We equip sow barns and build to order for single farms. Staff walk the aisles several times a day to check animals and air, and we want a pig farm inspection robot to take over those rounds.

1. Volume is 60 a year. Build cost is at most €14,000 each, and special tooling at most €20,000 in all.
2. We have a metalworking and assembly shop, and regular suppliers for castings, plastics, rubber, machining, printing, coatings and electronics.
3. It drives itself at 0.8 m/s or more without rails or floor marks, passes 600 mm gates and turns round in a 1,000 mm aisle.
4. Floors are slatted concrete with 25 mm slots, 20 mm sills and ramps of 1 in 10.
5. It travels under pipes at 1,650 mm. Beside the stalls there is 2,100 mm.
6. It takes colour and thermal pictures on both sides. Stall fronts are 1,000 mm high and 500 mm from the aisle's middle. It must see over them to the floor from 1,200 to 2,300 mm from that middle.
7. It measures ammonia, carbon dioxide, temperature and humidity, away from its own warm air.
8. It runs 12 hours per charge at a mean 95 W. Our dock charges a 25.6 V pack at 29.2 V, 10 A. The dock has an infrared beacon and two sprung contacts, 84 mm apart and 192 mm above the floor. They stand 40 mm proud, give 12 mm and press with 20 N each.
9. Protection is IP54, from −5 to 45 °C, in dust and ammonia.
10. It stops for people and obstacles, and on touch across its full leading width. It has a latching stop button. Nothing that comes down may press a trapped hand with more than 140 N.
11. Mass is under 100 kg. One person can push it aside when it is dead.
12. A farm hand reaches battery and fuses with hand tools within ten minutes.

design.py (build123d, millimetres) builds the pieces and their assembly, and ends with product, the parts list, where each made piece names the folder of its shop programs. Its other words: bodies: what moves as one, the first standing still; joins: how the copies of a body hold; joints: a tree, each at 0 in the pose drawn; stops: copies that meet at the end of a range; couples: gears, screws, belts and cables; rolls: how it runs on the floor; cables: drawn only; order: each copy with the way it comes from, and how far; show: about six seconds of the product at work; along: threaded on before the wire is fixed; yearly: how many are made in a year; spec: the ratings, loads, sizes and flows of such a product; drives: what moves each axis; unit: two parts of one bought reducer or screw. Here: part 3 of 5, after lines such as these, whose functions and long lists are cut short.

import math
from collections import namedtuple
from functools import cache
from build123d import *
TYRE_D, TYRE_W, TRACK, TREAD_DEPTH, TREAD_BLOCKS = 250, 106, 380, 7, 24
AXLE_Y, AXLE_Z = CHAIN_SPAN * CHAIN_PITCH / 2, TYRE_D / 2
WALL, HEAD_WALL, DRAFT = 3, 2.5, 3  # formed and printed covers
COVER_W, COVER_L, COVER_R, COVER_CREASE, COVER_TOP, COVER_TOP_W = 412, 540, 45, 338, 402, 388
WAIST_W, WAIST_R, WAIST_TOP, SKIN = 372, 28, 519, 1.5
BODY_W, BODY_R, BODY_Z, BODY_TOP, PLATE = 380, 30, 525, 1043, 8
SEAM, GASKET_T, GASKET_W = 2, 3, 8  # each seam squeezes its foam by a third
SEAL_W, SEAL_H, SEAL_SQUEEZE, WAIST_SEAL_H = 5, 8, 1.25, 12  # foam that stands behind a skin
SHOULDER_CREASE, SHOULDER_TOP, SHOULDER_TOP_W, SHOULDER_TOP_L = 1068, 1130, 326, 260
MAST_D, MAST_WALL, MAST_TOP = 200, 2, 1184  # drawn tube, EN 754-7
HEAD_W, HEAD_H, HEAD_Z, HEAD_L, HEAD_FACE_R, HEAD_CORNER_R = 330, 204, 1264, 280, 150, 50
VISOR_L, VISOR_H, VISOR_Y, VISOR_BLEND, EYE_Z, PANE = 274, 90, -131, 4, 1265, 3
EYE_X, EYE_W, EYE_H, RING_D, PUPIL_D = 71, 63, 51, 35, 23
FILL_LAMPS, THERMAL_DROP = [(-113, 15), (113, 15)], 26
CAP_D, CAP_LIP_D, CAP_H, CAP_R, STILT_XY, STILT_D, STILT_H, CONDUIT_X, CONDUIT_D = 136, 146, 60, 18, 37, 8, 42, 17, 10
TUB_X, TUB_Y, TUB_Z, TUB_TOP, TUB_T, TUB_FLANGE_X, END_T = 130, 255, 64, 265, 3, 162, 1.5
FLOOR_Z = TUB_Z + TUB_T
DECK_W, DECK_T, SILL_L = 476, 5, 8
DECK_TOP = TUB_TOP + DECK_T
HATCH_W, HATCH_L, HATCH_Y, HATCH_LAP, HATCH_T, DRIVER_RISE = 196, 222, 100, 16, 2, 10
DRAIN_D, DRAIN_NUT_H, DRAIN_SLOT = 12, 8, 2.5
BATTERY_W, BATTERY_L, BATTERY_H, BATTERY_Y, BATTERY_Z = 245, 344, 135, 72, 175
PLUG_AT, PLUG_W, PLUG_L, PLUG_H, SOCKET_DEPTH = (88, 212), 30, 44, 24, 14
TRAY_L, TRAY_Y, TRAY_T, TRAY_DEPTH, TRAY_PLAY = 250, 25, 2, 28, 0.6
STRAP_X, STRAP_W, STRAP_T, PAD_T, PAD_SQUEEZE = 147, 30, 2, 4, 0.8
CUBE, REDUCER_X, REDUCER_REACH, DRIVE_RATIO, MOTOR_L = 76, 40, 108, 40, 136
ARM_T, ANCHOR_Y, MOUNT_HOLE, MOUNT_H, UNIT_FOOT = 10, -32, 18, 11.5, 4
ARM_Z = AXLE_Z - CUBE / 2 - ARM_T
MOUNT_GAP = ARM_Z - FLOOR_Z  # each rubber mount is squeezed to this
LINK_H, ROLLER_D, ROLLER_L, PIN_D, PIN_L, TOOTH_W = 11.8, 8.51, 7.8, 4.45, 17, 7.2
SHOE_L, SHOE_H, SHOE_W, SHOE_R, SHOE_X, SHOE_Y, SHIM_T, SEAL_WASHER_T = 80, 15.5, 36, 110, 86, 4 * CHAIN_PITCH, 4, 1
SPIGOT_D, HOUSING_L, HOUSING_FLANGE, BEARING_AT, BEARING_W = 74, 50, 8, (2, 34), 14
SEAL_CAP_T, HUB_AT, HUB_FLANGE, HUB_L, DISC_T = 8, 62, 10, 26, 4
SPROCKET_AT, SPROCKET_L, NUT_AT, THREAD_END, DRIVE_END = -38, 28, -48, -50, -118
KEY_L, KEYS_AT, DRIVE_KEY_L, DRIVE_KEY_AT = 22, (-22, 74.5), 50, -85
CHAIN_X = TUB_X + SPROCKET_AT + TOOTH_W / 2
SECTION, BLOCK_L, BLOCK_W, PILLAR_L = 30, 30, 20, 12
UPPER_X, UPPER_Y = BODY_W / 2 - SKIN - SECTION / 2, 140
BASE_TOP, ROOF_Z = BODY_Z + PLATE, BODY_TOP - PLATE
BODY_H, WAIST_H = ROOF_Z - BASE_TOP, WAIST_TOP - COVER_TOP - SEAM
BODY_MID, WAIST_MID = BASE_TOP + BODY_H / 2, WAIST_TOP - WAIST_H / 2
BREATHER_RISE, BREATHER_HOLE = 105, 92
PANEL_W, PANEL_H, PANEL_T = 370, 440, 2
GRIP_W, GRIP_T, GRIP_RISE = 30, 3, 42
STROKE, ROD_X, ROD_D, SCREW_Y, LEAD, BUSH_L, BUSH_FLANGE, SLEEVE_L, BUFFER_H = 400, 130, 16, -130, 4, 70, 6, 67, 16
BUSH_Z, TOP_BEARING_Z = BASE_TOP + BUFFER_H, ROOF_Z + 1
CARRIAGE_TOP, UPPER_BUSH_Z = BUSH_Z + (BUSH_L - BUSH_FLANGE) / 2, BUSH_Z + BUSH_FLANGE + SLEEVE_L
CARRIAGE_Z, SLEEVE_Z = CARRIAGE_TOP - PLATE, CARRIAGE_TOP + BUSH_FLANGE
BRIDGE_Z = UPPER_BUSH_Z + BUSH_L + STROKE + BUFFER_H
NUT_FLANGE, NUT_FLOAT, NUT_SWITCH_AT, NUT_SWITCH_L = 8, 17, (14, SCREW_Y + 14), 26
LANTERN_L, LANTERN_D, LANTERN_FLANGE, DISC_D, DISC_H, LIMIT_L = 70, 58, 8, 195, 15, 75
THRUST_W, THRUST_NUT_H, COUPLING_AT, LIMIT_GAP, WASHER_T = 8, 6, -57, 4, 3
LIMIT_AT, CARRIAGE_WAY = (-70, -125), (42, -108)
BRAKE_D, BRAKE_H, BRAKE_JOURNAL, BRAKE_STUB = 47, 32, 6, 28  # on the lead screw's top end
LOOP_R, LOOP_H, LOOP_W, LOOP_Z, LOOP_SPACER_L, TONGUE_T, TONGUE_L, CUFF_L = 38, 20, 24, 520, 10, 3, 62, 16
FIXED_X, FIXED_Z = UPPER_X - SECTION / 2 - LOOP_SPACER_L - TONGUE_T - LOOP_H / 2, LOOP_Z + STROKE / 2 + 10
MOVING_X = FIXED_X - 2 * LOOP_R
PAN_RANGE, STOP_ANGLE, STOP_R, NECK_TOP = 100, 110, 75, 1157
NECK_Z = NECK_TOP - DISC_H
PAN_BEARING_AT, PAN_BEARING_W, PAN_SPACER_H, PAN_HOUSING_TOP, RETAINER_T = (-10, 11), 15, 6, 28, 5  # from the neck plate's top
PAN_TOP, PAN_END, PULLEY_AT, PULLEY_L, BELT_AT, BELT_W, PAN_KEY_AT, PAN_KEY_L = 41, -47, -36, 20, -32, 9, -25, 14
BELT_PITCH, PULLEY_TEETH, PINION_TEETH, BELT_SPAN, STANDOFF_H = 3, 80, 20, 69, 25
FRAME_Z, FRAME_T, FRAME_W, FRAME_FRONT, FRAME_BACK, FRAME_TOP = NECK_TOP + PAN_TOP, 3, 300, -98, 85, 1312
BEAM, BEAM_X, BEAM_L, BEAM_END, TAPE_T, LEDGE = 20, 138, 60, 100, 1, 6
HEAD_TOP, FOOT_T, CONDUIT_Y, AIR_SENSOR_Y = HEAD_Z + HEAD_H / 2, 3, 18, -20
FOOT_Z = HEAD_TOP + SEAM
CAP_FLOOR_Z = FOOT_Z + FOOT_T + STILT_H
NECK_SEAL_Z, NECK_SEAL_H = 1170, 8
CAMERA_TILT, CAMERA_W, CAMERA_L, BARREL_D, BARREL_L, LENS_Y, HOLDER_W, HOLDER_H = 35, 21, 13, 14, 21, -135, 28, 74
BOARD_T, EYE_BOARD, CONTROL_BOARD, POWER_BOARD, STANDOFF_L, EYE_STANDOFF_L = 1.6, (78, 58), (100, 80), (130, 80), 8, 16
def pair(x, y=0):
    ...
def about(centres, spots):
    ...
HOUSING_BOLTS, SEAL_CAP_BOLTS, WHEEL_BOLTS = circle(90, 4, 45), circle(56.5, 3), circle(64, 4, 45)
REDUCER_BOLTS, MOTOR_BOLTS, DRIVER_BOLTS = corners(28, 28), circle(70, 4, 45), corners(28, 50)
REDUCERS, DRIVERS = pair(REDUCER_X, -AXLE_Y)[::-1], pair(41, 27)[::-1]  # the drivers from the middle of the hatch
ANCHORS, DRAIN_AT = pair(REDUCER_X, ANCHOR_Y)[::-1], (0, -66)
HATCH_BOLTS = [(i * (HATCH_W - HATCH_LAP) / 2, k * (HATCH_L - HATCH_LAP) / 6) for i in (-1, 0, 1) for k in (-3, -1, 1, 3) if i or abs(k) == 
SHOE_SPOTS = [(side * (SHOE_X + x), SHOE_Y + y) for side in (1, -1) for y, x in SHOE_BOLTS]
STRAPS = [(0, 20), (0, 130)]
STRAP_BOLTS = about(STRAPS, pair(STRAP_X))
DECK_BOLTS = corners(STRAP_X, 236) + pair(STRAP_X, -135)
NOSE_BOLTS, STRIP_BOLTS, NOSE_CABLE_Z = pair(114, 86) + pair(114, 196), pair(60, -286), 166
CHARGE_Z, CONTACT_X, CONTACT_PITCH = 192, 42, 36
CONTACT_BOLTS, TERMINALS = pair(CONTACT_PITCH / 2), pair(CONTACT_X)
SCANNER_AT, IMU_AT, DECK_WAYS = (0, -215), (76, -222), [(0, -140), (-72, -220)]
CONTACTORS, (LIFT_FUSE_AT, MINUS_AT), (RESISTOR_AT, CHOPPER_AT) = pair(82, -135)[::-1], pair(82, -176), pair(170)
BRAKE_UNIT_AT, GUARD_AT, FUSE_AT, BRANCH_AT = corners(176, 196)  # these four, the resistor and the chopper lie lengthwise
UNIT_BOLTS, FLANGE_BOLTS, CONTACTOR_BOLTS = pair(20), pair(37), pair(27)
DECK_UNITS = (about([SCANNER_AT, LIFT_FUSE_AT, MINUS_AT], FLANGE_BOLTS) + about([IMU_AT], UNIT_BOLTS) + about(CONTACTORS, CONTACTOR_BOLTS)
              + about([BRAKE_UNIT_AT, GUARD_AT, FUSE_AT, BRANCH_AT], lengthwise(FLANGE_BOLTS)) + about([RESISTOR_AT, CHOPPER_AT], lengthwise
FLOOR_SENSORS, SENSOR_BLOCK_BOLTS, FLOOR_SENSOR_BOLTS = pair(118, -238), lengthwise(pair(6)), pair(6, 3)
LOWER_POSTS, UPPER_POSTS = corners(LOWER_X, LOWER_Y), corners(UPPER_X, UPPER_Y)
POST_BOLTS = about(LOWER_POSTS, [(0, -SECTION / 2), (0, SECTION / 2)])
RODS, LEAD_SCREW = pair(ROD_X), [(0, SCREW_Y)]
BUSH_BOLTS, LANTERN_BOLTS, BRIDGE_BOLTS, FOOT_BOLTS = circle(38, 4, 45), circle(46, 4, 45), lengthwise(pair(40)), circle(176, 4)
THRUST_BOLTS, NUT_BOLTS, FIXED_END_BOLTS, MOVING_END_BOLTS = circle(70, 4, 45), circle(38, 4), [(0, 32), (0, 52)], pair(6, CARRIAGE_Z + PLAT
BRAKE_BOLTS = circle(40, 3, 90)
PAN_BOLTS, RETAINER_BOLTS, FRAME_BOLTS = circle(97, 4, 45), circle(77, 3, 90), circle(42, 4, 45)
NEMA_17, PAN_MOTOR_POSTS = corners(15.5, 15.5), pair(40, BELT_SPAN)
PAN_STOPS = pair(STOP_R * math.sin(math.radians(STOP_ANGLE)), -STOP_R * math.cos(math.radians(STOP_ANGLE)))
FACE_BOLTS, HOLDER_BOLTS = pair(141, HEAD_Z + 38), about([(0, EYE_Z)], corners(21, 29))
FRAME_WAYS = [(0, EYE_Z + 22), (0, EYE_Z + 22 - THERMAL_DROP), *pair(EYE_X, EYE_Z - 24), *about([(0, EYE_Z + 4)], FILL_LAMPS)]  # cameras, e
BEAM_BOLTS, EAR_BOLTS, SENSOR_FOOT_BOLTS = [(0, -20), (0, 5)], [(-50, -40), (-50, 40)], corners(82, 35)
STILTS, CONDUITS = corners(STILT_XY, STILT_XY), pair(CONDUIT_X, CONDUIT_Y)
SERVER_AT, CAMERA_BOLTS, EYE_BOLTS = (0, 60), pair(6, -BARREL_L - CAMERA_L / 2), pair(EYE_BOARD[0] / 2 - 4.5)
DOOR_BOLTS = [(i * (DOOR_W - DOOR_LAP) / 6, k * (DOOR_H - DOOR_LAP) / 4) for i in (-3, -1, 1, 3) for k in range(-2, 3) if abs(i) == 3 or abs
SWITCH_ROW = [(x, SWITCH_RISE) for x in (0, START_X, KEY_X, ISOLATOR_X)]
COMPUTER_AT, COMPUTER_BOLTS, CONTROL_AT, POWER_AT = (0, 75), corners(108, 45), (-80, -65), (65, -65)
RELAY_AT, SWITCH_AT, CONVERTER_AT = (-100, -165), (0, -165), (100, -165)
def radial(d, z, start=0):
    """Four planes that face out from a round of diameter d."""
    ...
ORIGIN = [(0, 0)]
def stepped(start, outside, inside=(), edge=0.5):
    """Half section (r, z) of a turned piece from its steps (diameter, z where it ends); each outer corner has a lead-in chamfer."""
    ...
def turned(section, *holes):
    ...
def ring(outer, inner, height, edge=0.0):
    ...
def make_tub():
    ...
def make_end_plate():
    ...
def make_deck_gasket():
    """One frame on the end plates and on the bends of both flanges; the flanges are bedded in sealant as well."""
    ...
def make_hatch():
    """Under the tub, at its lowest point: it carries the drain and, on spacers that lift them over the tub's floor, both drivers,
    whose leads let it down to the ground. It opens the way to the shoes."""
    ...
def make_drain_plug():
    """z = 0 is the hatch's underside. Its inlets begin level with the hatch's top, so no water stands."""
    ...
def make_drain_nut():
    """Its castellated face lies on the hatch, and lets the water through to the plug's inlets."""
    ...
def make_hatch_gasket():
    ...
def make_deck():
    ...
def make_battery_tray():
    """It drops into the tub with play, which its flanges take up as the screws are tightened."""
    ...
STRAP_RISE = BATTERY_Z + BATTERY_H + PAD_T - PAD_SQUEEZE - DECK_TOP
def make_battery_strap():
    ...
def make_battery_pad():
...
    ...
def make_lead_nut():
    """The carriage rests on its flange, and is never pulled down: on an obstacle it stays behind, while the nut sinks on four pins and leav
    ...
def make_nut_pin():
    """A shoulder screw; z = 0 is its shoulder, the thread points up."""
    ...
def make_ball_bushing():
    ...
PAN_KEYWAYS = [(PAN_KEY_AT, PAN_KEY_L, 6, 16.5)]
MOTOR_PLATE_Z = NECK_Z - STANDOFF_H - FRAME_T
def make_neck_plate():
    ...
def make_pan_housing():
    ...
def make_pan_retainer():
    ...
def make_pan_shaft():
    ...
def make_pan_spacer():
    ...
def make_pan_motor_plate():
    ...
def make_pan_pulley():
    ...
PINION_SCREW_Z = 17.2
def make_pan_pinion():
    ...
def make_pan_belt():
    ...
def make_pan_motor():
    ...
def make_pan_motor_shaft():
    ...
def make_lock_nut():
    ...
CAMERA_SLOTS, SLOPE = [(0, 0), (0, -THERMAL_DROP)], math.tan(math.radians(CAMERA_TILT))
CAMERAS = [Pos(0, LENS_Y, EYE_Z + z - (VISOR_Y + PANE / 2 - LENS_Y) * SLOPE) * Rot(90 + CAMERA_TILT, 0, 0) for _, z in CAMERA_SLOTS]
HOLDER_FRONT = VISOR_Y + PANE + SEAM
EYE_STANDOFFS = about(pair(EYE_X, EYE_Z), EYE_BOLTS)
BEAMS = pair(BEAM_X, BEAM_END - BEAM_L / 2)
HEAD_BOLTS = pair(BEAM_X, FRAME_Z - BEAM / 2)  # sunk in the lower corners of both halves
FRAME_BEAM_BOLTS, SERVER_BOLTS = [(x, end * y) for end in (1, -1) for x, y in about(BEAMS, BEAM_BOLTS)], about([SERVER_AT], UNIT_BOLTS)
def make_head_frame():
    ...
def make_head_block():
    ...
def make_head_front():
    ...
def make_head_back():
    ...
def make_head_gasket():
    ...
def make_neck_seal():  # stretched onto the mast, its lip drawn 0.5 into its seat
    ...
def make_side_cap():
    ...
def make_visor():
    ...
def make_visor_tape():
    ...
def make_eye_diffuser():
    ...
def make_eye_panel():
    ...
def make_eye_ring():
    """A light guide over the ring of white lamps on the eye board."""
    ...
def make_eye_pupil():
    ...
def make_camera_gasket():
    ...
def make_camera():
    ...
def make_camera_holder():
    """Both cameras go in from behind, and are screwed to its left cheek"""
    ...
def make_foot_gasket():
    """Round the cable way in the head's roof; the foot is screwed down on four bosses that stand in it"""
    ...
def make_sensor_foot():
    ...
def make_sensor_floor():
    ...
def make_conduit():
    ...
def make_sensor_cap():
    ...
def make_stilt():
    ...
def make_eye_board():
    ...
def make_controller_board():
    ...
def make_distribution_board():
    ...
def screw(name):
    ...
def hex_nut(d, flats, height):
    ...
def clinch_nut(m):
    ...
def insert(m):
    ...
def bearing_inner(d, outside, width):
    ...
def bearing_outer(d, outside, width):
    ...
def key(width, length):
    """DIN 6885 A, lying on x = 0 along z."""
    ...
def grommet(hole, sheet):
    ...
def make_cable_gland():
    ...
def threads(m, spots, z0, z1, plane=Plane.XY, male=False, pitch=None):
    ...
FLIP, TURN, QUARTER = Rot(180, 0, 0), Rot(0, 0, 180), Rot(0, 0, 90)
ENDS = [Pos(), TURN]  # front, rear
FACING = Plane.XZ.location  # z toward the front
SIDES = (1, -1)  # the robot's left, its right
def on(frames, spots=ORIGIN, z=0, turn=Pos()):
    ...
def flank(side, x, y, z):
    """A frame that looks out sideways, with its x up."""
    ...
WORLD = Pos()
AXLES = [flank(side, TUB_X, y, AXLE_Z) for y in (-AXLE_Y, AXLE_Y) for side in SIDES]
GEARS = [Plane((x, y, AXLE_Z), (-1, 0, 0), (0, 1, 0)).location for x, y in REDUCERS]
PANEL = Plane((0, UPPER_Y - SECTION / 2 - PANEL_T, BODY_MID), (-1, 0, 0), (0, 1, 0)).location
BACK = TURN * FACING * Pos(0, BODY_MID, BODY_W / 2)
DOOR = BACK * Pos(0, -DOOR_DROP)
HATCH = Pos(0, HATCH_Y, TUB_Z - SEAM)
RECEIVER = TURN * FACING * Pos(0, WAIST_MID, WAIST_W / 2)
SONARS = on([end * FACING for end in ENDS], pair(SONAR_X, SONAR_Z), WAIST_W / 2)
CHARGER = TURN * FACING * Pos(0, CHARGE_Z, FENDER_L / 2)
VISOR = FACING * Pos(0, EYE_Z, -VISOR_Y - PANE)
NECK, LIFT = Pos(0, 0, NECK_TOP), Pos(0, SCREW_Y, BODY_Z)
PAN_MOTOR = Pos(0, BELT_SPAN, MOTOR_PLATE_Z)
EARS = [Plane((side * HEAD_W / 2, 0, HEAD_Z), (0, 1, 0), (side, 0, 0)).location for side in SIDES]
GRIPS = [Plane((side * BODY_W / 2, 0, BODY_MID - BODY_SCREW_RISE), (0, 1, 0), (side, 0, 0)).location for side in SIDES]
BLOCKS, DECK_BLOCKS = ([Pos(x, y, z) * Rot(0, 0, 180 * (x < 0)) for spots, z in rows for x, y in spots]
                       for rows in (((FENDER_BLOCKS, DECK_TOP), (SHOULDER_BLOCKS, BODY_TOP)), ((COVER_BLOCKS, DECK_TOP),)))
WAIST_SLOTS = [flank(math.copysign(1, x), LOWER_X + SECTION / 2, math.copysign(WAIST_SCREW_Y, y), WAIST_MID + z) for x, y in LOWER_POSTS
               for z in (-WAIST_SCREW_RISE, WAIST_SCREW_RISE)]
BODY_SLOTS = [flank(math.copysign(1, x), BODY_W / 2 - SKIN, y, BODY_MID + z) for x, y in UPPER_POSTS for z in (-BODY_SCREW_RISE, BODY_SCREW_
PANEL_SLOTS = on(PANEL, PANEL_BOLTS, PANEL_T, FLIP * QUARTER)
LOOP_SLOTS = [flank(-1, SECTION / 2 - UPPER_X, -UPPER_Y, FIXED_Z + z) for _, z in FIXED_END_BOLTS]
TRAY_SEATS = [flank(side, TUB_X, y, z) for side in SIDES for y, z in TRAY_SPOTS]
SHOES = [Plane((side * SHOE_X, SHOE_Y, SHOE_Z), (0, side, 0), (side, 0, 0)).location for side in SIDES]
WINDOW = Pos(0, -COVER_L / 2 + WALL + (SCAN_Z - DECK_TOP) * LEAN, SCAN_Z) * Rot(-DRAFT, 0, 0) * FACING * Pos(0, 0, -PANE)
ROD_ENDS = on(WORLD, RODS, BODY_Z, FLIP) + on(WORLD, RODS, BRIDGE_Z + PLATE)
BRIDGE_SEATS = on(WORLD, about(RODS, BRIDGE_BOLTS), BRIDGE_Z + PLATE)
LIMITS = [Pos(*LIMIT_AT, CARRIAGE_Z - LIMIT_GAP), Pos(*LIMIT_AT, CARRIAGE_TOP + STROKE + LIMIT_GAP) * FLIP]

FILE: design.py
PANEL_SWITCHES = on(BACK, SWITCH_ROW)
GLANDS = [end * FACING * Pos(0, NOSE_CABLE_Z, TUB_Y) for end in ENDS]
THRUST_SEATS = [LIFT * Pos(0, 0, -k * THRUST_W) for k in (2, 1)]
POST_ENDS = on(WORLD, POST_BOLTS, TUB_TOP, FLIP) + on(WORLD, POST_BOLTS, BASE_TOP) + on(WORLD, UPPER_POSTS, BODY_Z, FLIP) + on(WORLD, UPPER_POSTS, BODY_TOP)
FRAME_SEATS = on(WORLD, FRAME_BOLTS + [(0, -STOP_R)], FRAME_Z + FRAME_T)
ANCHOR_SEATS = on(WORLD, ANCHORS, TUB_Z - MOUNT_GAP, FLIP)
SENSOR_BLOCKS = on(WORLD, FLOOR_SENSORS, DECK_TOP)
SENSOR_SEATS = [block * SENSOR_SEAT.location for block in SENSOR_BLOCKS]
DRAIN = HATCH * Pos(*DRAIN_AT)
LUGS = on(CHARGER, TERMINALS, CHARGE_PLATE_T - TERMINAL_L, FLIP)

# All are stainless; those that pass through an outer wall are set with thread sealant
SCREWS = {
    "Nose screw": "ISO7380 M5x10", "Strip screw": "ISO7380 M5x12", "Contact screw": "ISO10642 M4x16", "Terminal screw": "ISO10642 M4x25",
    "Housing screw": "ISO4762 M6x16", "Seal cap screw": "ISO7380 M4x16", "Hub screw, thread lock": "ISO4762 M8x16",
    "Wheel bolt, thread lock": "ISO4762 M8x14", "Reducer screw": "ISO4762 M6x20", "Motor screw": "ISO4762 M5x16", "Shoe screw": "ISO4017 M8x60",
    "Hatch screw, thread lock": "ISO7380 M4x6", "Waist screw": "ISO7380 M5x8", "Server screw": "ISO7380 M5x10", "Pan stop screw": "ISO4762 M5x35",
    "Driver screw, thread lock": "ISO7380 M5x20", "Tray screw, thread lock": "ISO7380 M5x10", "Deck screw": "ISO4762 M6x16",
    "Deck unit screw": "ISO7380 M5x12", "Post screw": "ISO4762 M8x25", "Cover screw": "ISO7380 M5x12", "Shoulder screw": "ISO4762 M5x16",
    "Shell screw": "ISO7380 M5x10", "Panel screw": "ISO7380 M5x10", "Panel unit screw": "ISO7380 M5x10", "Board screw": "ISO7380 M3x8",
    "Door screw": "ISO7380 M4x6", "Rod screw": "ISO4762 M6x16", "Lift housing screw": "ISO4762 M5x16", "Lift motor screw": "ISO4762 M4x12",
    "Bushing screw": "ISO4762 M4x25", "Upper bushing screw": "ISO4762 M4x16", "Mast foot screw": "ISO4762 M6x20", "Mast screw, thread lock": "ISO7380 M5x12",
    "Bridge screw": "ISO4762 M6x90", "Pan housing screw": "ISO4762 M5x16", "Retainer screw": "ISO4762 M4x12", "Pan motor screw": "ISO7380 M3x6",
    "Motor plate screw": "ISO4762 M4x40", "Pinion set screw": "ISO4026 M3x4", "Frame screw, thread lock": "ISO7380 M5x10",
    "Head block screw": "ISO4762 M4x12", "Camera screw": "ISO7380 M3x8", "Eye board screw": "ISO7380 M3x8", "Face screw": "ISO7380 M4x8",
    "Head screw": "ISO4762 M4x12", "Side cap screw": "ISO7380 M4x8", "Sensor foot screw": "ISO7380 M4x10", "Stilt screw": "ISO10642 M3x10",
    "Air sensor screw": "ISO7380 M5x10", "Anchor screw, thread lock": "ISO7380 M8x35", "Cover block screw": "ISO7380 M5x16", "Holder screw": "ISO7380 M4x8",
    "Fixed end screw": "ISO7380 M5x20", "Moving end screw": "ISO7380 M4x12", "Sensor block screw": "ISO7380 M5x16", "Floor sensor screw": "ISO4762 M3x25",
    "Grip screw": "ISO7380 M5x12", "Lift brake screw": "ISO4762 M3x40"}


def placed(shape, places):
    return [place * shape for place in places]


def screwed(name, places):
    return placed(screw(SCREWS[name]), places)


if __name__ == "__main__":
    assembly = Compound(children=[
        WORLD * make_tub(),  # Tub-1
        *placed(make_end_plate(), [end * FACING * Pos(0, 0, TUB_Y - END_T) for end in ENDS]),  # End plate
        *placed(clinch_nut(6), on(AXLES, HOUSING_BOLTS, -TUB_T, FLIP) + on(WORLD, STRAP_BOLTS + DECK_BOLTS, TUB_TOP - TUB_T, FLIP)),  # Tub nut
        *placed(clinch_nut(4), on(HATCH, HATCH_BOLTS, SEAM, FLIP)),  # Hatch nut
        *placed(make_cable_gland(), GLANDS),  # Cable gland
        *placed(hex_nut(20, 26, 5), on(GLANDS, z=-END_T, turn=FLIP)),  # Gland nut
        WORLD * make_front_nose(),  # Front nose-1
        TURN * make_rear_nose(),  # Rear nose-1
        *placed(insert(5), on([end * FACING for end in ENDS], NOSE_BOLTS, TUB_Y, FLIP)),  # Nose insert
        *screwed("Nose screw", on([end * FACING for end in ENDS], NOSE_BOLTS, TUB_Y - END_T, FLIP)),  # Nose screw
        *placed(make_lamp_lens(), [end * seat for end in ENDS for seat in LAMP_SEATS]),  # Lamp lens
        *placed(turned(stepped(-22, [(11, -13), (8, -1)])), [end * seat for end in ENDS for seat in LAMP_SEATS]),  # Marker lamp
        *placed(make_touch_strip(), ENDS),  # Touch strip
        *placed(insert(5), on(ENDS, STRIP_BOLTS, TUB_Z, FLIP)),  # Strip insert
        *screwed("Strip screw", on(ENDS, STRIP_BOLTS, TUB_Z - 4, FLIP)),  # Strip screw
        CHARGER * make_charging_plate(),  # Charging plate-1
        *placed(make_charging_contact(), on(CHARGER, pair(CONTACT_X), CHARGE_PLATE_T)),  # Charging contact
        *placed(insert(4), on(CHARGER, about(pair(CONTACT_X), CONTACT_BOLTS))),  # Contact insert
        *screwed("Contact screw", on(CHARGER, about(TERMINALS, CONTACT_BOLTS), CHARGE_PLATE_T + CONTACT_T - 0.1)),  # Contact screw
        *screwed("Terminal screw", on(CHARGER, TERMINALS, CHARGE_PLATE_T + CONTACT_T - 0.1)),  # Terminal screw
        *placed(ring(TERMINAL_D, 4.3, TERMINAL_L), on(LUGS, z=-TERMINAL_L)),  # Terminal sleeve
        *placed(ring(9, 4.3, 1), LUGS),  # Ring terminal
        *placed(ring(9, 4.3, 1), on(LUGS, z=1)),  # Terminal washer
        *placed(hex_nut(4, 7, 5), on(LUGS, z=2)),  # Terminal nut

        *placed(make_axle_housing(), AXLES),  # Axle housing
        *placed(make_housing_o_ring(), AXLES),  # Housing O-ring
        *screwed("Housing screw", on(AXLES, HOUSING_BOLTS, HOUSING_FLANGE)),  # Housing screw
        *placed(bearing_outer(20, 47, BEARING_W), [axle * Pos(0, 0, z) for axle in AXLES for z in BEARING_AT]),  # Axle bearing outer ring
        *placed(bearing_inner(20, 47, BEARING_W), [axle * Pos(0, 0, z) for axle in AXLES for z in BEARING_AT]),  # Axle bearing inner ring
        *placed(make_bearing_spacer(), on(AXLES, z=BEARING_AT[0] + BEARING_W)),  # Bearing spacer
        *placed(make_sprocket_spacer(), on(AXLES, z=SPROCKET_AT + SPROCKET_L)),  # Sprocket spacer
        *placed(make_seal_cap(), on(AXLES, z=HOUSING_L)),  # Seal cap
        *placed(turned(stepped(1, [(37, 8)], [(25, 2.5), (31, 6.5), (25, 8)], 0.4)), on(AXLES, z=HOUSING_L)),  # Axle seal
        *screwed("Seal cap screw", on(AXLES, SEAL_CAP_BOLTS, HOUSING_L + SEAL_CAP_T)),  # Seal cap screw
        *placed(make_drive_axle(), AXLES[:2]),  # Drive axle
        *placed(make_rear_axle(), AXLES[2:]),  # Rear axle
        *placed(key(6, KEY_L), [axle * Pos(floor, 0, z) for axle in AXLES for z, _, _, floor in REAR_KEYWAYS]),  # Axle key
        *placed(key(5, DRIVE_KEY_L), on(AXLES[:2], [(DRIVE_KEYWAYS[-1][3], 0)], DRIVE_KEY_AT)),  # Reducer key
        *placed(make_sprocket(), on(AXLES, z=SPROCKET_AT)),  # Sprocket
        *placed(hex_nut(20, 30, 10), on(AXLES, z=NUT_AT)),  # Axle nut, thread lock
        *placed(make_hub(), on(AXLES, z=HUB_AT)),  # Hub
        *placed(ring(30, 8.4, WASHER_T), on(AXLES, z=HUB_AT + HUB_L)),  # Hub washer
        *screwed("Hub screw, thread lock", on(AXLES, z=HUB_AT + HUB_L + WASHER_T)),  # Hub screw, thread lock
        *placed(make_rim(), on(AXLES, z=TRACK / 2 - TUB_X)),  # Rim
        *placed(make_tyre(), on(AXLES, z=TRACK / 2 - TUB_X)),  # Tyre
        *screwed("Wheel bolt, thread lock", on(AXLES, WHEEL_BOLTS, HUB_AT + HUB_FLANGE + DISC_T)),  # Wheel bolt, thread lock
        *placed(make_chain(), [Plane.YZ.location * Pos(0, AXLE_Z, side * CHAIN_X - ROLLER_L / 2) for side in SIDES]),  # Chain
        *placed(make_chain_shoe(), SHOES),  # Chain shoe
        *placed(make_shoe_shim(), [shoe * Rot(90, 0, 0) for shoe in SHOES]),  # Shoe shim

        *placed(ring(16, 8.7, SEAL_WASHER_T), on(WORLD, SHOE_SPOTS, TUB_Z, FLIP)),  # Shoe washer
        *screwed("Shoe screw", on(WORLD, SHOE_SPOTS, TUB_Z - SEAL_WASHER_T, FLIP)),  # Shoe screw
        *placed(make_torque_arm(), on(WORLD, REDUCERS, ARM_Z)),  # Torque arm
        *placed(make_arm_mount(), on(WORLD, ANCHORS, FLOOR_Z) + on(WORLD, ANCHORS, TUB_Z, FLIP)),  # Arm mount
        *placed(ring(12, 8.4, 2 * MOUNT_GAP + TUB_T), on(WORLD, ANCHORS, TUB_Z - MOUNT_GAP)),  # Anchor sleeve
        *placed(ring(30, 8.4, WASHER_T), ANCHOR_SEATS),  # Anchor washer
        *screwed("Anchor screw, thread lock", on(ANCHOR_SEATS, z=WASHER_T)),  # Anchor screw, thread lock
        *placed(make_reducer(), GEARS),  # Reducer
        *placed(make_reducer_output(), on(AXLES[:2], z=REDUCER_X - TUB_X)),  # Reducer output
        *placed(make_reducer_input(), GEARS),  # Reducer input
        *screwed("Reducer screw", on(WORLD, about(REDUCERS, REDUCER_BOLTS), ARM_Z, FLIP)),  # Reducer screw
        *placed(make_drive_motor(), on(GEARS, z=REDUCER_REACH, turn=Rot(0, 180, 0))),  # Drive motor
        *placed(motor_shaft(14, MOTOR_L - 24.1, 30), on(GEARS, z=REDUCER_REACH, turn=FLIP)),  # Drive motor shaft
        *screwed("Motor screw", on(GEARS, MOTOR_BOLTS, REDUCER_REACH + 8)),  # Motor screw
        HATCH * Pos(0, 0, -HATCH_T) * make_hatch(),  # Hatch-1
        HATCH * Pos(0, 0, SEAM - GASKET_T) * make_hatch_gasket(),  # Hatch gasket-1
        *screwed("Hatch screw, thread lock", on(HATCH, HATCH_BOLTS, -HATCH_T, FLIP)),  # Hatch screw, thread lock
        *placed(ring(10, 5.3, DRIVER_RISE), on(HATCH, about(DRIVERS, DRIVER_BOLTS))),  # Driver spacer
        *placed(make_motor_driver(), on(HATCH, DRIVERS, DRIVER_RISE)),  # Motor driver
        *screwed("Driver screw, thread lock", on(HATCH, about(DRIVERS, DRIVER_BOLTS), -HATCH_T, FLIP)),  # Driver screw, thread lock
        DRAIN * Pos(0, 0, -HATCH_T) * make_drain_plug(),  # Drain plug-1
        DRAIN * make_drain_nut(),  # Drain nut-1

        Pos(0, TRAY_Y, BATTERY_Z) * make_battery_tray(),  # Battery tray-1
        *placed(clinch_nut(5), on(TRAY_SEATS, z=-TUB_T - TRAY_PLAY - TRAY_T, turn=FLIP)),  # Tray nut
        *screwed("Tray screw, thread lock", TRAY_SEATS),  # Tray screw, thread lock
        Pos(0, BATTERY_Y, BATTERY_Z) * make_battery(),  # Battery-1
        Pos(*PLUG_AT, BATTERY_Z + BATTERY_H) * make_battery_plug(),  # Battery plug-1
        *placed(make_battery_strap(), on(WORLD, STRAPS, DECK_TOP)),  # Battery strap
        *placed(make_battery_pad(), on(WORLD, STRAPS, DECK_TOP + STRAP_RISE - PAD_T)),  # Battery pad
        Pos(0, 0, TUB_TOP) * make_deck(),  # Deck-1
        Pos(0, 0, TUB_TOP - GASKET_T) * make_deck_gasket(),  # Deck gasket-1
        *screwed("Deck screw", on(WORLD, STRAP_BOLTS, DECK_TOP + STRAP_T) + on(WORLD, DECK_BOLTS, DECK_TOP)),  # Deck screw
        *placed(grommet(40, DECK_T), on(WORLD, DECK_WAYS, TUB_TOP)),  # Deck grommet
        Pos(*SCANNER_AT, DECK_TOP) * make_laser_scanner(),  # Laser scanner-1
        Pos(*IMU_AT, DECK_TOP) * TURN * unit(58, 36, 20, UNIT_BOLTS, [(0, 12)]),  # Inertial unit-1
        Pos(*FUSE_AT, DECK_TOP) * QUARTER * make_fuse_holder(),  # Main fuse-1
        Pos(*BRANCH_AT, DECK_TOP) * QUARTER * make_fuse_holder(),  # Branch fuse-1
        Pos(*GUARD_AT, DECK_TOP) * QUARTER * make_fuse_holder(),  # Charge guard-1
        Pos(*LIFT_FUSE_AT, DECK_TOP) * make_fuse_holder(),  # Lift fuse-1
        Pos(*MINUS_AT, DECK_TOP) * make_fuse_holder(),  # Minus post-1
        Pos(*BRAKE_UNIT_AT, DECK_TOP) * QUARTER * unit(60, 32, 50, FLANGE_BOLTS),  # Brake unit-1
        Pos(*RESISTOR_AT, DECK_TOP) * QUARTER * unit(26, 22, 15, UNIT_BOLTS),  # Precharge resistor-1
        Pos(*CHOPPER_AT, DECK_TOP) * QUARTER * unit(70, 22, 36, UNIT_BOLTS),  # Braking chopper-1
        *placed(make_floor_sensor_block(), SENSOR_BLOCKS),  # Floor sensor block
        *screwed("Sensor block screw", on(SENSOR_BLOCKS, SENSOR_BLOCK_BOLTS, -DECK_T, FLIP)),  # Sensor block screw
        *placed(make_floor_sensor(), SENSOR_SEATS),  # Floor sensor
        *screwed("Floor sensor screw", on(SENSOR_SEATS, FLOOR_SENSOR_BOLTS, FLOOR_SENSOR_H)),  # Floor sensor screw
        *placed(make_contactor(), on(WORLD, CONTACTORS, DECK_TOP)),  # Contactor
        *placed(clinch_nut(5), on(WORLD, DECK_UNITS, TUB_TOP, FLIP)),  # Deck nut
        *screwed("Deck unit screw", on(WORLD, DECK_UNITS, DECK_TOP + UNIT_FOOT)),  # Deck unit screw
        WORLD * make_fender(),  # Fender-1
        WORLD * make_front_cover(),  # Front cover-1
        TURN * make_rear_cover(),  # Rear cover-1
        Pos(0, 0, DECK_TOP) * make_cover_gasket(),  # Cover gasket-1
        Pos(0, GASKET_T - SEAM / 2) * FACING * make_cover_seam_gasket(),  # Cover seam gasket-1
        Pos(0, -SEAM / 2) * TURN * FACING * make_cover_seam_gasket(),  # Cover seam gasket-2
        *placed(make_waist_gasket(), on(ENDS, z=COVER_TOP - SEAL_SQUEEZE)),  # Waist gasket
        WINDOW * make_scanner_window(),  # Scanner window-1
        *placed(make_glue_block(), BLOCKS),  # Glue block
        *placed(insert(5), on(BLOCKS, turn=FLIP)),  # Block insert
        *placed(make_cover_block(), DECK_BLOCKS),  # Cover block
        *screwed("Cover block screw", on(DECK_BLOCKS, z=-DECK_T, turn=FLIP)),  # Cover block screw
        *screwed("Cover screw", on(BLOCKS[:4], z=-DECK_T, turn=FLIP) + [seat.location for seat in COVER_SEATS]),  # Cover screw
        *screwed("Shoulder screw", on(BLOCKS[-4:], z=-PLATE, turn=FLIP)),  # Shoulder screw

        *placed(make_lower_post(), on(WORLD, LOWER_POSTS, DECK_TOP)),  # Lower post
        *placed(make_upper_post(), on(WORLD, UPPER_POSTS, BASE_TOP)),  # Upper post
        Pos(0, 0, BODY_Z) * make_lift_base(),  # Lift base-1
        Pos(0, 0, ROOF_Z) * make_top_plate(),  # Top plate-1
        *screwed("Post screw", POST_ENDS),  # Post screw
        *placed(make_slot_nut(), WAIST_SLOTS + BODY_SLOTS + PANEL_SLOTS + LOOP_SLOTS),  # Slot nut
        Pos(0, 0, WAIST_MID) * make_front_waist(),  # Front waist-1
        Pos(0, 0, WAIST_MID) * TURN * make_rear_waist(),  # Rear waist-1
        Pos(0, 0, BODY_Z - WAIST_SEAL_H) * make_waist_seal(),  # Waist seal-1
        *placed(seam_seal(BODY_Z - COVER_TOP + SEAL_SQUEEZE - 2 * WAIST_SEAL_H),
                on(WORLD, pair((WAIST_W - SKIN) / 2), (BODY_Z + COVER_TOP - SEAL_SQUEEZE) / 2)),  # Waist seam seal
        *placed(make_waist_pillar(), WAIST_SLOTS),  # Waist pillar
        *screwed("Waist screw", on(WAIST_SLOTS, z=PILLAR_L + SKIN)),  # Waist screw
        Pos(0, 0, BODY_MID) * make_front_shell(),  # Front shell-1
        Pos(0, 0, BODY_MID) * TURN * make_rear_shell(),  # Rear shell-1
        *placed(make_shell_gasket(), [Pos(0, 0, z) for z in (BASE_TOP, ROOF_Z - SEAL_H)]),  # Shell gasket
        Pos(0, 0, BODY_TOP) * make_body_gasket(),  # Body gasket-1
        *placed(seam_seal(BODY_H - 2 * SEAL_H), on(WORLD, pair((BODY_W - SKIN) / 2), BODY_MID)),  # Body seam seal
        *screwed("Shell screw", on(BODY_SLOTS[1::2], z=SKIN)),  # Shell screw
        *placed(make_grip(), GRIPS),  # Grip
        *screwed("Grip screw", on(BODY_SLOTS[::2], z=SKIN + GRIP_T)),  # Grip screw
        *placed(make_sonar(), SONARS),  # Sonar
        *placed(ring(18, 11, 2.4), on(SONARS, SONAR_PROBES, 1)),  # Sonar probe
        RECEIVER * panel_switch([(28, 3), (20, 8)], 26, 21),  # Dock receiver-1
        DOOR * make_door_gasket(),  # Door gasket-1
        DOOR * Pos(0, 0, SEAM) * make_door(),  # Door-1
        DOOR * Pos(0, BREATHER_RISE, SEAM + SKIN) * make_breather(),  # Breather-1
        *placed(clinch_nut(4), on(DOOR, DOOR_BOLTS)),  # Door nut
        *screwed("Door screw", on(DOOR, DOOR_BOLTS, SEAM + SKIN)),  # Door screw
        PANEL_SWITCHES[0] * panel_switch([(30, 12), (18, 18), (40, 30)], 42, 21),  # Stop button-1
        PANEL_SWITCHES[1] * panel_switch([(28, 3), (18, 5)], 36, 21),  # Start button-1
        PANEL_SWITCHES[2] * panel_switch([(28, 3), (20, 12)], 42, 21),  # Brake release-1
        PANEL_SWITCHES[3] * make_isolator(),  # Isolator-1
        *placed(hex_nut(22, 27, 5), on(PANEL_SWITCHES + [RECEIVER], z=-SKIN, turn=FLIP)),  # Switch nut
        WORLD * make_shoulder(),  # Shoulder-1
        Pos(0, 0, SHOULDER_TOP - THINNING) * make_wiper(),  # Wiper-1

        PANEL * make_electronics_panel(),  # Electronics panel-1
        *screwed("Panel screw", on(PANEL_SLOTS, z=PANEL_T)),  # Panel screw
        PANEL * Pos(*COMPUTER_AT, PANEL_T) * unit(200, 120, 52, COMPUTER_BOLTS, [(-70, 16), (-35, 30), (10, 30), (60, 30)], 19),  # Computer-1
        PANEL * Pos(*RELAY_AT, PANEL_T) * make_safety_relay(),  # Safety relay-1
        PANEL * Pos(*SWITCH_AT, PANEL_T) * unit(88, 56, 26, UNIT_BOLTS, [(0, 76)]),  # Network switch-1
        PANEL * Pos(*CONVERTER_AT, PANEL_T) * unit(74, 56, 32, UNIT_BOLTS, [(0, 40)], 7),  # Converter-1
        *placed(clinch_nut(5), on(PANEL, PANEL_UNIT_BOLTS, turn=FLIP)),  # Panel nut
        *screwed("Panel unit screw", on(PANEL, PANEL_UNIT_BOLTS, PANEL_T + UNIT_FOOT)),  # Panel unit screw
        *placed(ring(4.2, 3, STANDOFF_L), on(PANEL, PANEL_STANDOFFS)),  # Board standoff
        PANEL * Pos(*CONTROL_AT, STANDOFF_L) * make_controller_board(),  # Controller board-1
        PANEL * Pos(*POWER_AT, STANDOFF_L) * make_distribution_board(),  # Distribution board-1
        *screwed("Board screw", on(PANEL, PANEL_STANDOFFS, STANDOFF_L + BOARD_T)),  # Board screw

        *placed(make_guide_rod(), on(WORLD, RODS, BASE_TOP)),  # Guide rod
        *placed(ring(17, 6.4, WASHER_T), ROD_ENDS),  # Rod washer
        *screwed("Rod screw", on(ROD_ENDS, z=WASHER_T)),  # Rod screw
        *placed(ring(28, ROD_D - 0.5, BUFFER_H, 1), on(WORLD, RODS, BASE_TOP) + on(WORLD, RODS, BRIDGE_Z - BUFFER_H)),  # Lift buffer
        *placed(ring(16, 6.4, BRIDGE_Z - BODY_TOP), on(WORLD, about(RODS, BRIDGE_BOLTS), BODY_TOP)),  # Bridge pillar
        *placed(make_rod_bridge(), on(WORLD, RODS, BRIDGE_Z)),  # Rod bridge
        *placed(ring(17, 6.4, WASHER_T), BRIDGE_SEATS),  # Bridge washer
        *screwed("Bridge screw", on(BRIDGE_SEATS, z=WASHER_T)),  # Bridge screw
        LIFT * FLIP * make_lift_motor_housing(),  # Lift motor housing-1
        *screwed("Lift housing screw", on(LIFT, THRUST_BOLTS, -LANTERN_FLANGE, FLIP)),  # Lift housing screw
        *placed(bearing_outer(12, 28, THRUST_W), THRUST_SEATS),  # Thrust bearing outer ring
        *placed(bearing_inner(12, 28, THRUST_W), THRUST_SEATS),  # Thrust bearing inner ring
        Pos(0, SCREW_Y, TOP_BEARING_Z) * bearing_outer(10, 22, 6),  # Top bearing outer ring-1
        Pos(0, SCREW_Y, TOP_BEARING_Z) * bearing_inner(10, 22, 6),  # Top bearing inner ring-1
        LIFT * make_lead_screw(),  # Lead screw-1
        Pos(0, SCREW_Y, BODY_TOP) * make_lift_brake(),  # Lift brake-1
        Pos(0, SCREW_Y, BODY_TOP) * make_lift_brake_hub(),  # Lift brake hub-1
        *screwed("Lift brake screw", on(WORLD, about(LEAD_SCREW, BRAKE_BOLTS), BODY_TOP + BRAKE_H)),  # Lift brake screw
        THRUST_SEATS[0] * Pos(0, 0, -THRUST_NUT_H) * hex_nut(12, 18, THRUST_NUT_H),  # Thrust nut, thread lock-1
        LIFT * Pos(0, 0, COUPLING_AT) * ring(25, 8, 30, 0.5),  # Lift coupling-1
        LIFT * Pos(0, 0, -LANTERN_L) * Rot(0, 0, -90) * servo(40, 110, 29.97, LANTERN_BOLTS, 4, 8, 5),  # Lift motor-1
        LIFT * Pos(0, 0, -LANTERN_L) * motor_shaft(8, 85.9, 25),  # Lift motor shaft-1
        *screwed("Lift motor screw", on(LIFT, LANTERN_BOLTS, -LANTERN_L - 5, FLIP)),  # Lift motor screw
        *placed(turned(stepped(-LIMIT_L, [(12, 0)])), LIMITS),  # Limit switch
        *placed(hex_nut(12, 18, 6), [Pos(*LIMIT_AT, z) for z in (BASE_TOP, BODY_Z - 6, BODY_TOP, ROOF_Z - 6)]),  # Limit switch nut
        Pos(0, 0, CARRIAGE_Z) * make_carriage(),  # Carriage-1
        Pos(*CARRIAGE_WAY, CARRIAGE_Z) * grommet(12, PLATE),  # Lift grommet-1
        Pos(FIXED_X, -UPPER_Y, FIXED_Z) * chain_end(FIXED_END_BOLTS, 5),  # Fixed cable carrier end-1
        *placed(ring(10, 5.3, LOOP_SPACER_L), LOOP_SLOTS),  # Fixed end spacer
        *screwed("Fixed end screw", on(LOOP_SLOTS, z=LOOP_SPACER_L + TONGUE_T)),  # Fixed end screw
        Pos(MOVING_X, -UPPER_Y, LOOP_Z) * chain_end(MOVING_END_BOLTS, 4),  # Moving cable carrier end-1
        *screwed("Moving end screw", [flank(1, CARRIAGE_EDGE + TONGUE_T, y - UPPER_Y, LOOP_Z + z) for y, z in MOVING_END_BOLTS]),  # Moving end screw
        *placed(make_ball_bushing(), on(WORLD, RODS, BUSH_Z) + on(WORLD, RODS, UPPER_BUSH_Z)),  # Ball bushing
        *placed(make_bushing_sleeve(), on(WORLD, RODS, SLEEVE_Z)),  # Bushing sleeve
        *screwed("Bushing screw", on(WORLD, about(RODS, BUSH_BOLTS), CARRIAGE_Z, FLIP)),  # Bushing screw
        *screwed("Upper bushing screw", on(WORLD, about(RODS, BUSH_BOLTS), SLEEVE_Z + SLEEVE_L + BUSH_FLANGE)),  # Upper bushing screw
        Pos(0, SCREW_Y, CARRIAGE_Z) * make_lead_nut(),  # Lead nut-1
        *placed(make_nut_pin(), on(WORLD, about(LEAD_SCREW, NUT_BOLTS), CARRIAGE_Z)),  # Lead nut screw
        Pos(*NUT_SWITCH_AT, CARRIAGE_Z + 0.5) * turned(stepped(0, [(4, NUT_SWITCH_L)], edge=0.2)),  # Nut switch-1
        Pos(0, 0, CARRIAGE_TOP) * make_mast_foot(),  # Mast foot-1
        *screwed("Mast foot screw", on(WORLD, FOOT_BOLTS, CARRIAGE_Z, FLIP)),  # Mast foot screw
        Pos(0, 0, CARRIAGE_TOP) * make_mast(),  # Mast-1
        *screwed("Mast screw, thread lock", [plane.location for z, start in MAST_SCREWS_AT for plane in radial(MAST_D, CARRIAGE_TOP + z, start)]),  # Mast screw, thread lock
        Pos(0, 0, NECK_SEAL_Z) * make_neck_seal(),  # Neck seal-1

        Pos(0, 0, NECK_Z) * make_neck_plate(),  # Neck plate-1
        NECK * make_pan_housing(),  # Pan housing-1
        *screwed("Pan housing screw", on(NECK, PAN_BOLTS, 8)),  # Pan housing screw
        *placed(bearing_outer(40, 68, PAN_BEARING_W), [NECK * Pos(0, 0, z) for z in PAN_BEARING_AT]),  # Pan bearing outer ring
        *placed(bearing_inner(40, 68, PAN_BEARING_W), [NECK * Pos(0, 0, z) for z in PAN_BEARING_AT]),  # Pan bearing inner ring
        *placed(make_pan_spacer(), [NECK * Pos(0, 0, z - PAN_SPACER_H) for z in PAN_BEARING_AT]),  # Pan spacer
        NECK * Pos(0, 0, PAN_HOUSING_TOP) * make_pan_retainer(),  # Pan retainer-1
        *screwed("Retainer screw", on(NECK, RETAINER_BOLTS, PAN_HOUSING_TOP + RETAINER_T)),  # Retainer screw
        NECK * Pos(0, 0, PAN_HOUSING_TOP + RETAINER_T) * turned([(27.2, 2.5), (32, 0), (33, 0.6), (30.5, 3), (33, 3), (32, 7), (27.2, 7)]),  # V-ring-1
        NECK * make_pan_shaft(),  # Pan shaft-1
        NECK * Pos(PAN_KEYWAYS[0][3], 0, PAN_KEY_AT) * key(6, PAN_KEY_L),  # Pan key-1
        NECK * Pos(0, 0, PULLEY_AT) * make_pan_pulley(),  # Pan pulley-1
        NECK * Pos(0, 0, PULLEY_AT - 9) * make_lock_nut(),  # Pan lock nut, thread lock-1
        NECK * Pos(0, 0, BELT_AT) * make_pan_belt(),  # Pan belt-1
        NECK * Pos(0, BELT_SPAN, PULLEY_AT) * make_pan_pinion(),  # Pan pinion-1
        *screwed("Pinion set screw", [flank(1, 6, BELT_SPAN, NECK_TOP + PULLEY_AT + PINION_SCREW_Z)]),  # Pinion set screw
        PAN_MOTOR * make_pan_motor(),  # Pan motor-1
        PAN_MOTOR * make_pan_motor_shaft(),  # Pan motor shaft-1
        PAN_MOTOR * make_pan_motor_plate(),  # Pan motor plate-1
        *screwed("Pan motor screw", on(PAN_MOTOR, NEMA_17, FRAME_T)),  # Pan motor screw
        *placed(ring(10, 4.3, STANDOFF_H), on(WORLD, PAN_MOTOR_POSTS, NECK_Z - STANDOFF_H)),  # Motor plate spacer
        *screwed("Motor plate screw", on(WORLD, PAN_MOTOR_POSTS, MOTOR_PLATE_Z, FLIP)),  # Motor plate screw
        *placed(ring(8, 5.3, STANDOFF_H), on(NECK, PAN_STOPS)),  # Pan stop spacer
        *placed(ring(12.5, 7.5, STANDOFF_H - 1), on(NECK, PAN_STOPS)),  # Pan buffer
        *screwed("Pan stop screw", on(NECK, PAN_STOPS, STANDOFF_H)),  # Pan stop screw
        Pos(0, -STOP_R, FRAME_Z - STANDOFF_H) * hex_nut(5, 8, STANDOFF_H),  # Pan stop pin-1

        WORLD * make_head_frame(),  # Head frame-1
        *placed(grommet(16, FRAME_T), on(FACING, FRAME_WAYS, -FRAME_FRONT - FRAME_T)),  # Head grommet
        *screwed("Frame screw, thread lock", FRAME_SEATS),  # Frame screw, thread lock
        *placed(make_head_block(), on(ENDS, BEAMS, FRAME_Z - BEAM / 2)),  # Head block
        *screwed("Head block screw", on(WORLD, FRAME_BEAM_BOLTS, FRAME_Z + FRAME_T)),  # Head block screw
        Pos(*SERVER_AT, FRAME_Z + FRAME_T) * unit(110, 40, 24, UNIT_BOLTS, [(-40, 16), (0, 16), (40, 16)], 9),  # Video server-1
        *placed(clinch_nut(5), on(WORLD, SERVER_BOLTS, FRAME_Z, FLIP)),  # Server nut
        *screwed("Server screw", on(WORLD, SERVER_BOLTS, FRAME_Z + FRAME_T + UNIT_FOOT)),  # Server screw
        WORLD * make_camera_holder(),  # Camera holder-1
        *placed(insert(4), on(FACING, HOLDER_BOLTS, -FRAME_FRONT, FLIP)),  # Holder insert
        *screwed("Holder screw", on(FACING, HOLDER_BOLTS, -FRAME_FRONT - FRAME_T, FLIP)),  # Holder screw
        CAMERAS[0] * make_camera(),  # Colour camera-1
        CAMERAS[1] * make_camera(),  # Thermal camera-1
        FACING * Pos(0, EYE_Z + (PANE / 2 + SEAM / 2) * SLOPE, -HOLDER_FRONT) * make_camera_gasket(),  # Camera gasket-1
        *screwed("Camera screw", on([camera * Plane.YZ.location for camera in CAMERAS], CAMERA_BOLTS, HOLDER_W / 2)),  # Camera screw
        *placed(ring(4.2, 3, EYE_STANDOFF_L), on(FACING, EYE_STANDOFFS, -FRAME_FRONT - FRAME_T)),  # Eye standoff
        *placed(make_eye_board(), on(FACING, pair(EYE_X, EYE_Z), EYE_STANDOFF_L - FRAME_FRONT - FRAME_T)),  # Eye board
        *screwed("Eye board screw", on(FACING, EYE_STANDOFFS, EYE_STANDOFF_L - FRAME_FRONT - FRAME_T + BOARD_T)),  # Eye board screw
        Pos(0, 0, HEAD_Z) * make_head_front(),  # Head front-1
        Pos(0, 0, HEAD_Z) * TURN * make_head_back(),  # Head back-1
        Pos(0, GASKET_T - SEAM / 2, HEAD_Z) * FACING * make_head_gasket(),  # Head gasket-1
        *placed(insert(4), on(FACING, FACE_BOLTS, -FRAME_FRONT, FLIP)),  # Face insert
        *screwed("Face screw", on(FACING, FACE_BOLTS, -FRAME_FRONT - FRAME_T, FLIP)),  # Face screw
        *screwed("Head screw", on([end * FACING for end in ENDS], HEAD_BOLTS, BEAM_END + 4)),  # Head screw
        *placed(make_side_cap(), EARS),  # Side cap
        *placed(insert(4), on(EARS, EAR_BOLTS, turn=FLIP)),  # Side cap insert
        *screwed("Side cap screw", on(EARS, EAR_BOLTS, -HEAD_WALL, FLIP)),  # Side cap screw
        VISOR * make_visor(),  # Visor-1

        VISOR * Pos(0, 0, -TAPE_T) * make_visor_tape(),  # Visor tape-1
        *placed(make_eye_diffuser(), on(VISOR, pair(EYE_X), -PANE)),  # Eye diffuser
        *placed(make_eye_panel(), on(VISOR, pair(EYE_X))),  # Eye panel
        *placed(make_eye_ring(), on(VISOR, pair(EYE_X))),  # Eye ring
        *placed(make_eye_pupil(), on(VISOR, pair(EYE_X))),  # Eye pupil
        *placed(turned([(0, -6), (3.2, -6), (3.2, 0), (2.5, 0), (2.5, 3), (1.5, 4.2), (0, 4.5)]), on(VISOR, FILL_LAMPS)),  # Fill lamp
        Pos(0, 0, FOOT_Z) * make_sensor_foot(),  # Sensor foot-1
        Pos(0, 0, FOOT_Z - GASKET_T) * make_foot_gasket(),  # Foot gasket-1
        *placed(insert(4), on(WORLD, SENSOR_FOOT_BOLTS, FOOT_Z)),  # Head insert
        *screwed("Sensor foot screw", on(WORLD, SENSOR_FOOT_BOLTS, FOOT_Z + FOOT_T)),  # Sensor foot screw
        *placed(make_stilt(), on(WORLD, STILTS, FOOT_Z + FOOT_T)),  # Sensor post
        *screwed("Stilt screw", on(WORLD, STILTS, FOOT_Z + 0.09, FLIP)),  # Stilt screw
        *placed(make_conduit(), on(WORLD, CONDUITS, FOOT_Z)),  # Conduit
        *placed(ring(CONDUIT_D - 1, 3, 8, 0.5), on(WORLD, CONDUITS, FOOT_Z)),  # Conduit bung
        Pos(0, 0, CAP_FLOOR_Z) * make_sensor_floor(),  # Sensor floor-1
        Pos(0, 0, CAP_FLOOR_Z) * make_sensor_cap(),  # Sensor cap-1
        *placed(insert(4), on(WORLD, STILTS, CAP_FLOOR_Z + FOOT_T, FLIP)),  # Cap insert
        Pos(0, AIR_SENSOR_Y, CAP_FLOOR_Z + FOOT_T) * TURN * unit(56, 40, 28, UNIT_BOLTS, [(CONDUIT_X, 12)], feet=True),  # Air sensor-1
        *screwed("Air sensor screw", on(WORLD, about([(0, AIR_SENSOR_Y)], UNIT_BOLTS), CAP_FLOOR_Z, FLIP)),  # Air sensor screw
        Pos(0, 0, CAP_FLOOR_Z + CAP_H - WALL - 10) * turned(stepped(0, [(60, 10)], edge=1)),  # Antenna-1
    ])


# ================================================================ the product
SILVER, CHARCOAL, BLACK, ANODISED, STEEL = "#a9b0b8 paint", "#33383c paint", "#1d1f22 paint", "aluminium", "stainless steel"
AL, AL_SHEET, INOX = "aluminium 6061-T6", "aluminium 5052-H32", "stainless steel 304"
MADE = {
    (INOX, BLACK): ["Tub", "End plate"],
    (INOX, STEEL): ["Battery strap", "Bearing spacer", "Sprocket spacer", "Grip"],
    ("stainless steel 420", STEEL): ["Drive axle", "Rear axle"],  # bar that is sold quenched and tempered, QT700
    ("aluminium 7075-T6", ANODISED): ["Hub"],
    (AL_SHEET, ANODISED): ["Deck", "Shoe shim", "Battery tray", "Electronics panel", "Pan motor plate", "Head frame"],
    (AL_SHEET, SILVER): ["Front waist", "Rear waist", "Front shell", "Rear shell", "Door"],
    (AL_SHEET, BLACK): ["Hatch", "Sensor foot", "Sensor floor"],
    (AL, ANODISED): ["Axle housing", "Seal cap", "Torque arm", "Lift base", "Top plate", "Carriage", "Lift motor housing", "Mast foot", "Neck plate",
                     "Pan housing", "Pan retainer", "Pan shaft", "Pan spacer", "Head block", "Cover block", "Bushing sleeve", "Rod bridge", "Floor sensor block"],
    ("aluminium 6063-T6", ANODISED): ["Lower post", "Upper post", "Conduit"],
    ("aluminium 6063-T6", "#25272b paint"): ["Mast"],
    ("hardened shaft steel", "steel"): ["Guide rod"],
    ("copper", "nickel"): ["Charging contact"],
    ("acetal (POM)", "black plastic"): ["Chain shoe", "Charging plate"],
    ("ABS", CHARCOAL): ["Fender", "Shoulder"],
    ("ABS", "#2a3036 paint"): ["Front cover", "Rear cover"],
    ("ABS", "black plastic"): ["Glue block"],
    ("PA12", BLACK): ["Front nose", "Rear nose"],
    ("PA12", "#2b2e33 paint"): ["Head front", "Head back"],
    ("PA12", SILVER): ["Side cap"],
    ("PA12", "black plastic"): ["Camera holder"],
    ("PA12", "#e8ecec paint"): ["Sensor cap"],
    ("acrylic", "#7d868e plastic"): ["Scanner window"],
    ("acrylic", "#16181c plastic"): ["Visor"],
    ("acrylic", "white plastic"): ["Lamp lens", "Eye diffuser"],
    ("acrylic", "#0a8fe0 plastic"): ["Eye panel", "Eye pupil"],
    ("acrylic", "#a8f0ff plastic"): ["Eye ring"],
    ("foam", "black rubber"): ["Hatch gasket", "Cover seam gasket", "Body gasket", "Door gasket", "Head gasket", "Camera gasket", "Visor tape",
                               "Deck gasket", "Foot gasket"],
    ("rubber EPDM", "black rubber"): ["Battery pad", "Wiper"],
    ("FR4", "green plastic"): ["Eye board", "Controller board", "Distribution board"]}


def bought(name, finish, material, grams, tapped_holes=()):
    return {"bought": name, "finish": finish, "material": material, "grams": grams, **({"threads": list(tapped_holes)} if tapped_holes else {})}


WHEEL = "pneumatic wheel 10 x 4.00-5, block tread, 4 bolts on 64"
REDUCER = "right-angle planetary reducer 40:1, size 75, clamp hub 14, hollow shaft 17"
DRIVE_MOTOR = "brushless servo motor 24 V 350 W 3000 rpm 1.1 N m, 60 flange, brake 24 V 0.5 N m, encoder 1024 lines"
LIFT_MOTOR = "integrated servo motor 24 V 100 W 3000 rpm 0.32 N m, 40 flange, with driver, absolute encoder, an inhibit input for each direction and a standstill output"
LIFT_BRAKE = "spring-applied brake 24 V 5 W 0.25 N m, 47 x 32, clamp hub 6"
PAN_MOTOR_NAME = "closed-loop servo stepper motor NEMA 17, 24 V 0.65 N m, with driver and absolute encoder"
SCREW_SET = "lead screw Tr16x4 with machined ends and bronze flange nut"
SONAR = "ultrasonic distance sensor 10 to 30 V 0.2 W IP67, twin probe, switching output, with adhesive gasket"
FOAM_TAPE = "self-adhesive closed-cell EPDM foam tape {}, cut from the roll"
CARRIER = "{} end bracket with strain relief, for a cable carrier (energy chain) 20 x 24, R 38, 330 long"
H_SEAL = "H-profile joining seal for sheet of 1.5, cut from the roll"
CAMERA_THREADS = threads(3, CAMERA_BOLTS, CAMERA_W / 2, CAMERA_W / 2 - 6, Plane.YZ)
BOUGHT = {
    **{name: {"bought": size, "finish": STEEL} for name, size in SCREWS.items()},
    "Tub nut": {"bought": "CLINCH M6"}, "Door nut": {"bought": "CLINCH M4"}, "Hatch nut": {"bought": "CLINCH M4"},
    **{name: {"bought": "CLINCH M5"} for name in ("Tray nut", "Deck nut", "Panel nut", "Server nut")},
    "Terminal nut": {"bought": "ISO10511 M4"},
    **{name: {"bought": "INSERT M5x8"} for name in ("Nose insert", "Strip insert", "Block insert")},
    **{name: {"bought": "INSERT M4x6"} for name in ("Contact insert", "Side cap insert", "Face insert", "Head insert", "Cap insert", "Holder insert")},
    "Board standoff": {"bought": "STANDOFF M3x8"}, "Eye standoff": {"bought": "STANDOFF M3x16"},
    "Axle nut, thread lock": {"bought": "ISO4035 M20x1.5"}, "Thrust nut, thread lock": {"bought": "ISO4035 M12x1"},
    "Limit switch nut": {"bought": "ISO4035 M12x1"},
    "Axle bearing outer ring": {"bought": "BEARING 6204"}, "Axle bearing inner ring": {"bought": "BEARING 6204"},
    "Top bearing outer ring": {"bought": "BEARING 6900"}, "Top bearing inner ring": {"bought": "BEARING 6900"},
    "Thrust bearing outer ring": bought("angular-contact ball bearing 7001, 12 x 28 x 8", "steel", "steel", 15),
    "Thrust bearing inner ring": bought("angular-contact ball bearing 7001, 12 x 28 x 8", "steel", "steel", 7),
    "Pan bearing outer ring": bought("sealed ball bearing 6008-2RS, 40 x 68 x 15", "steel", "steel", 120),
    "Pan bearing inner ring": bought("sealed ball bearing 6008-2RS, 40 x 68 x 15", "steel", "steel", 70),
    "Cable gland": bought("cable gland M20x1.5 with a multi-hole seal, IP68", "black plastic", "PA6", 9, threads(20, ORIGIN, 0, -9, male=True, pitch=1.5)),
    "Gland nut": bought("gland lock nut M20x1.5", "black plastic", "PA6", 2, threads(20, ORIGIN, 0, 5, pitch=1.5)),
    "Deck grommet": bought("cable grommet for a hole of 40", "black rubber", "rubber EPDM", 6),
    "Lift grommet": bought("cable grommet for a hole of 12", "black rubber", "rubber EPDM", 1),
    "Head grommet": bought("cable grommet for a hole of 16, groove 3", "black rubber", "rubber EPDM", 2),
    "Conduit bung": bought("single-wire cavity seal for a bore of 8 and a cable of 3", "black rubber", "rubber EPDM", 0.5),
    "Drain plug": bought("breather drain M12x1.5 with side inlets and sealing ring, IP66", "black plastic", "PA6", 3,
                         threads(DRAIN_D, ORIGIN, 0, HATCH_T + DRAIN_NUT_H + 1, male=True, pitch=1.5)),
    "Drain nut": bought("castellated lock nut M12x1.5 for a breather drain", "black plastic", "PA6", 2, threads(DRAIN_D, ORIGIN, DRAIN_SLOT, DRAIN_NUT_H, pitch=1.5)),
    "Driver spacer": bought("spacer sleeve 5.3 x 10 x 10", ANODISED, "aluminium", 1.5),
    "Shoe washer": bought("bonded seal washer 8.7 x 16 x 1, stainless with an NBR lip", STEEL, INOX, 1),
    "Housing O-ring": bought("O-ring 74 x 2, 70 Shore A", "black rubber", "rubber NBR", 1),
    "Breather": bought("enclosure vent with louvres, filter mat and adhesive gasket, cut-out 92 x 92, IP54", "#a9b0b8 plastic", "ABS", 70),
    "Marker lamp": bought("sealed LED lamp 12 V 0.3 W, 8 mm", "white plastic", "PC", 4),
    "Touch strip": bought("safety edge switch on carrier rail, 500 long, two channels", "black rubber", "PVC", 330),
    "Arm mount": bought("stepped rubber bush 12 x 30 x 11.5, collar 18, 70 Shore A", "black rubber", "rubber NBR", 9),
    "Anchor sleeve": bought("spacer sleeve 8.4 x 12, cut to 23", STEEL, INOX, 10), "Anchor washer": bought("shaft end washer 8.4 x 30 x 3", STEEL, INOX, 15),
    "Axle seal": bought("double-lip shaft seal 25 x 37 x 7", "black rubber", "rubber NBR", 8),
    "Axle key": bought("parallel key DIN 6885 A 6 x 6 x 22", "steel", "steel", 6),
    "Reducer key": bought("parallel key DIN 6885 A 5 x 5 x 50", "steel", "steel", 9),
    "Pan key": bought("parallel key DIN 6885 A 6 x 6 x 14", "steel", "steel", 4),
    "Sprocket": bought("sprocket 08B-1, 16 teeth, hardened, bore 20 with keyway", "blackened steel", "steel", 390),
    "Chain": bought("roller chain 08B-1, 76 links", "blackened steel", "steel", 670),
    "Hub washer": bought("shaft end washer 8.4 x 30 x 3", STEEL, INOX, 15),
    **{name: bought("thick washer DIN 7349 M6", STEEL, INOX, 5) for name in ("Rod washer", "Bridge washer")},
    "Rim": bought(WHEEL, BLACK, "steel", 950), "Tyre": bought(WHEEL, "black rubber", "rubber NR", 1350),
    "Reducer": bought(REDUCER, ANODISED, "aluminium", 1700, threads(5, MOTOR_BOLTS, REDUCER_REACH, REDUCER_REACH - 12) + threads(6, REDUCER_BOLTS, CUBE / 2,
        CUBE / 2 - 14, Plane.XZ)),
    "Reducer output": bought(REDUCER, "steel", "steel", 480), "Reducer input": bought(REDUCER, "steel", "steel", 210),
    "Drive motor": bought(DRIVE_MOTOR, BLACK, "aluminium", 1600), "Drive motor shaft": bought(DRIVE_MOTOR, "steel", "steel", 170),
    "Motor driver": bought("servo driver 24 V 20 A, 40 A peak, cut-off at 36 V, CAN; inputs for stop, creep and each direction; fault contact, encoder output",
                           "#27496d paint", "aluminium", 380, threads(5, DRIVER_BOLTS, 0, 9)),
    "Battery": bought("LiFePO4 battery pack 25.6 V 60 Ah, 60 A, 120 A for 10 s, with protection (BMS), thermistor and charging heater", "#1f4f8f plastic", "ABS", 13000),
    "Battery plug": bought("two-pole battery plug 120 A, keyed", "#d06a1a plastic", "PC", 60),
    "Laser scanner": bought("2D laser scanner (lidar) 12 V 3 W, 25 m, with switching outputs for two fields", "black plastic", "PC", 190),
    "Inertial unit": bought("six-axis inertial sensor 12 V 0.5 W, CAN", "#b0402a paint", "aluminium", 60),
    "Main fuse": bought("fuse 60 A 32 V in a bolt-down holder", "black plastic", "PBT-GF30", 80),
    "Branch fuse": bought("fuse 10 A 32 V in a bolt-down holder", "black plastic", "PBT-GF30", 60),
    "Lift fuse": bought("fuse 15 A 32 V in a bolt-down holder", "black plastic", "PBT-GF30", 60),
    "Minus post": bought("bolt-down busbar with two studs, 100 A", "black plastic", "PBT-GF30", 60),
    "Brake unit": bought("brake supply module 24 V 1 A with changeover relay and a backup pack of 0.3 Ah, with charger and protection", "#3a3d42 plastic", "ABS", 150),
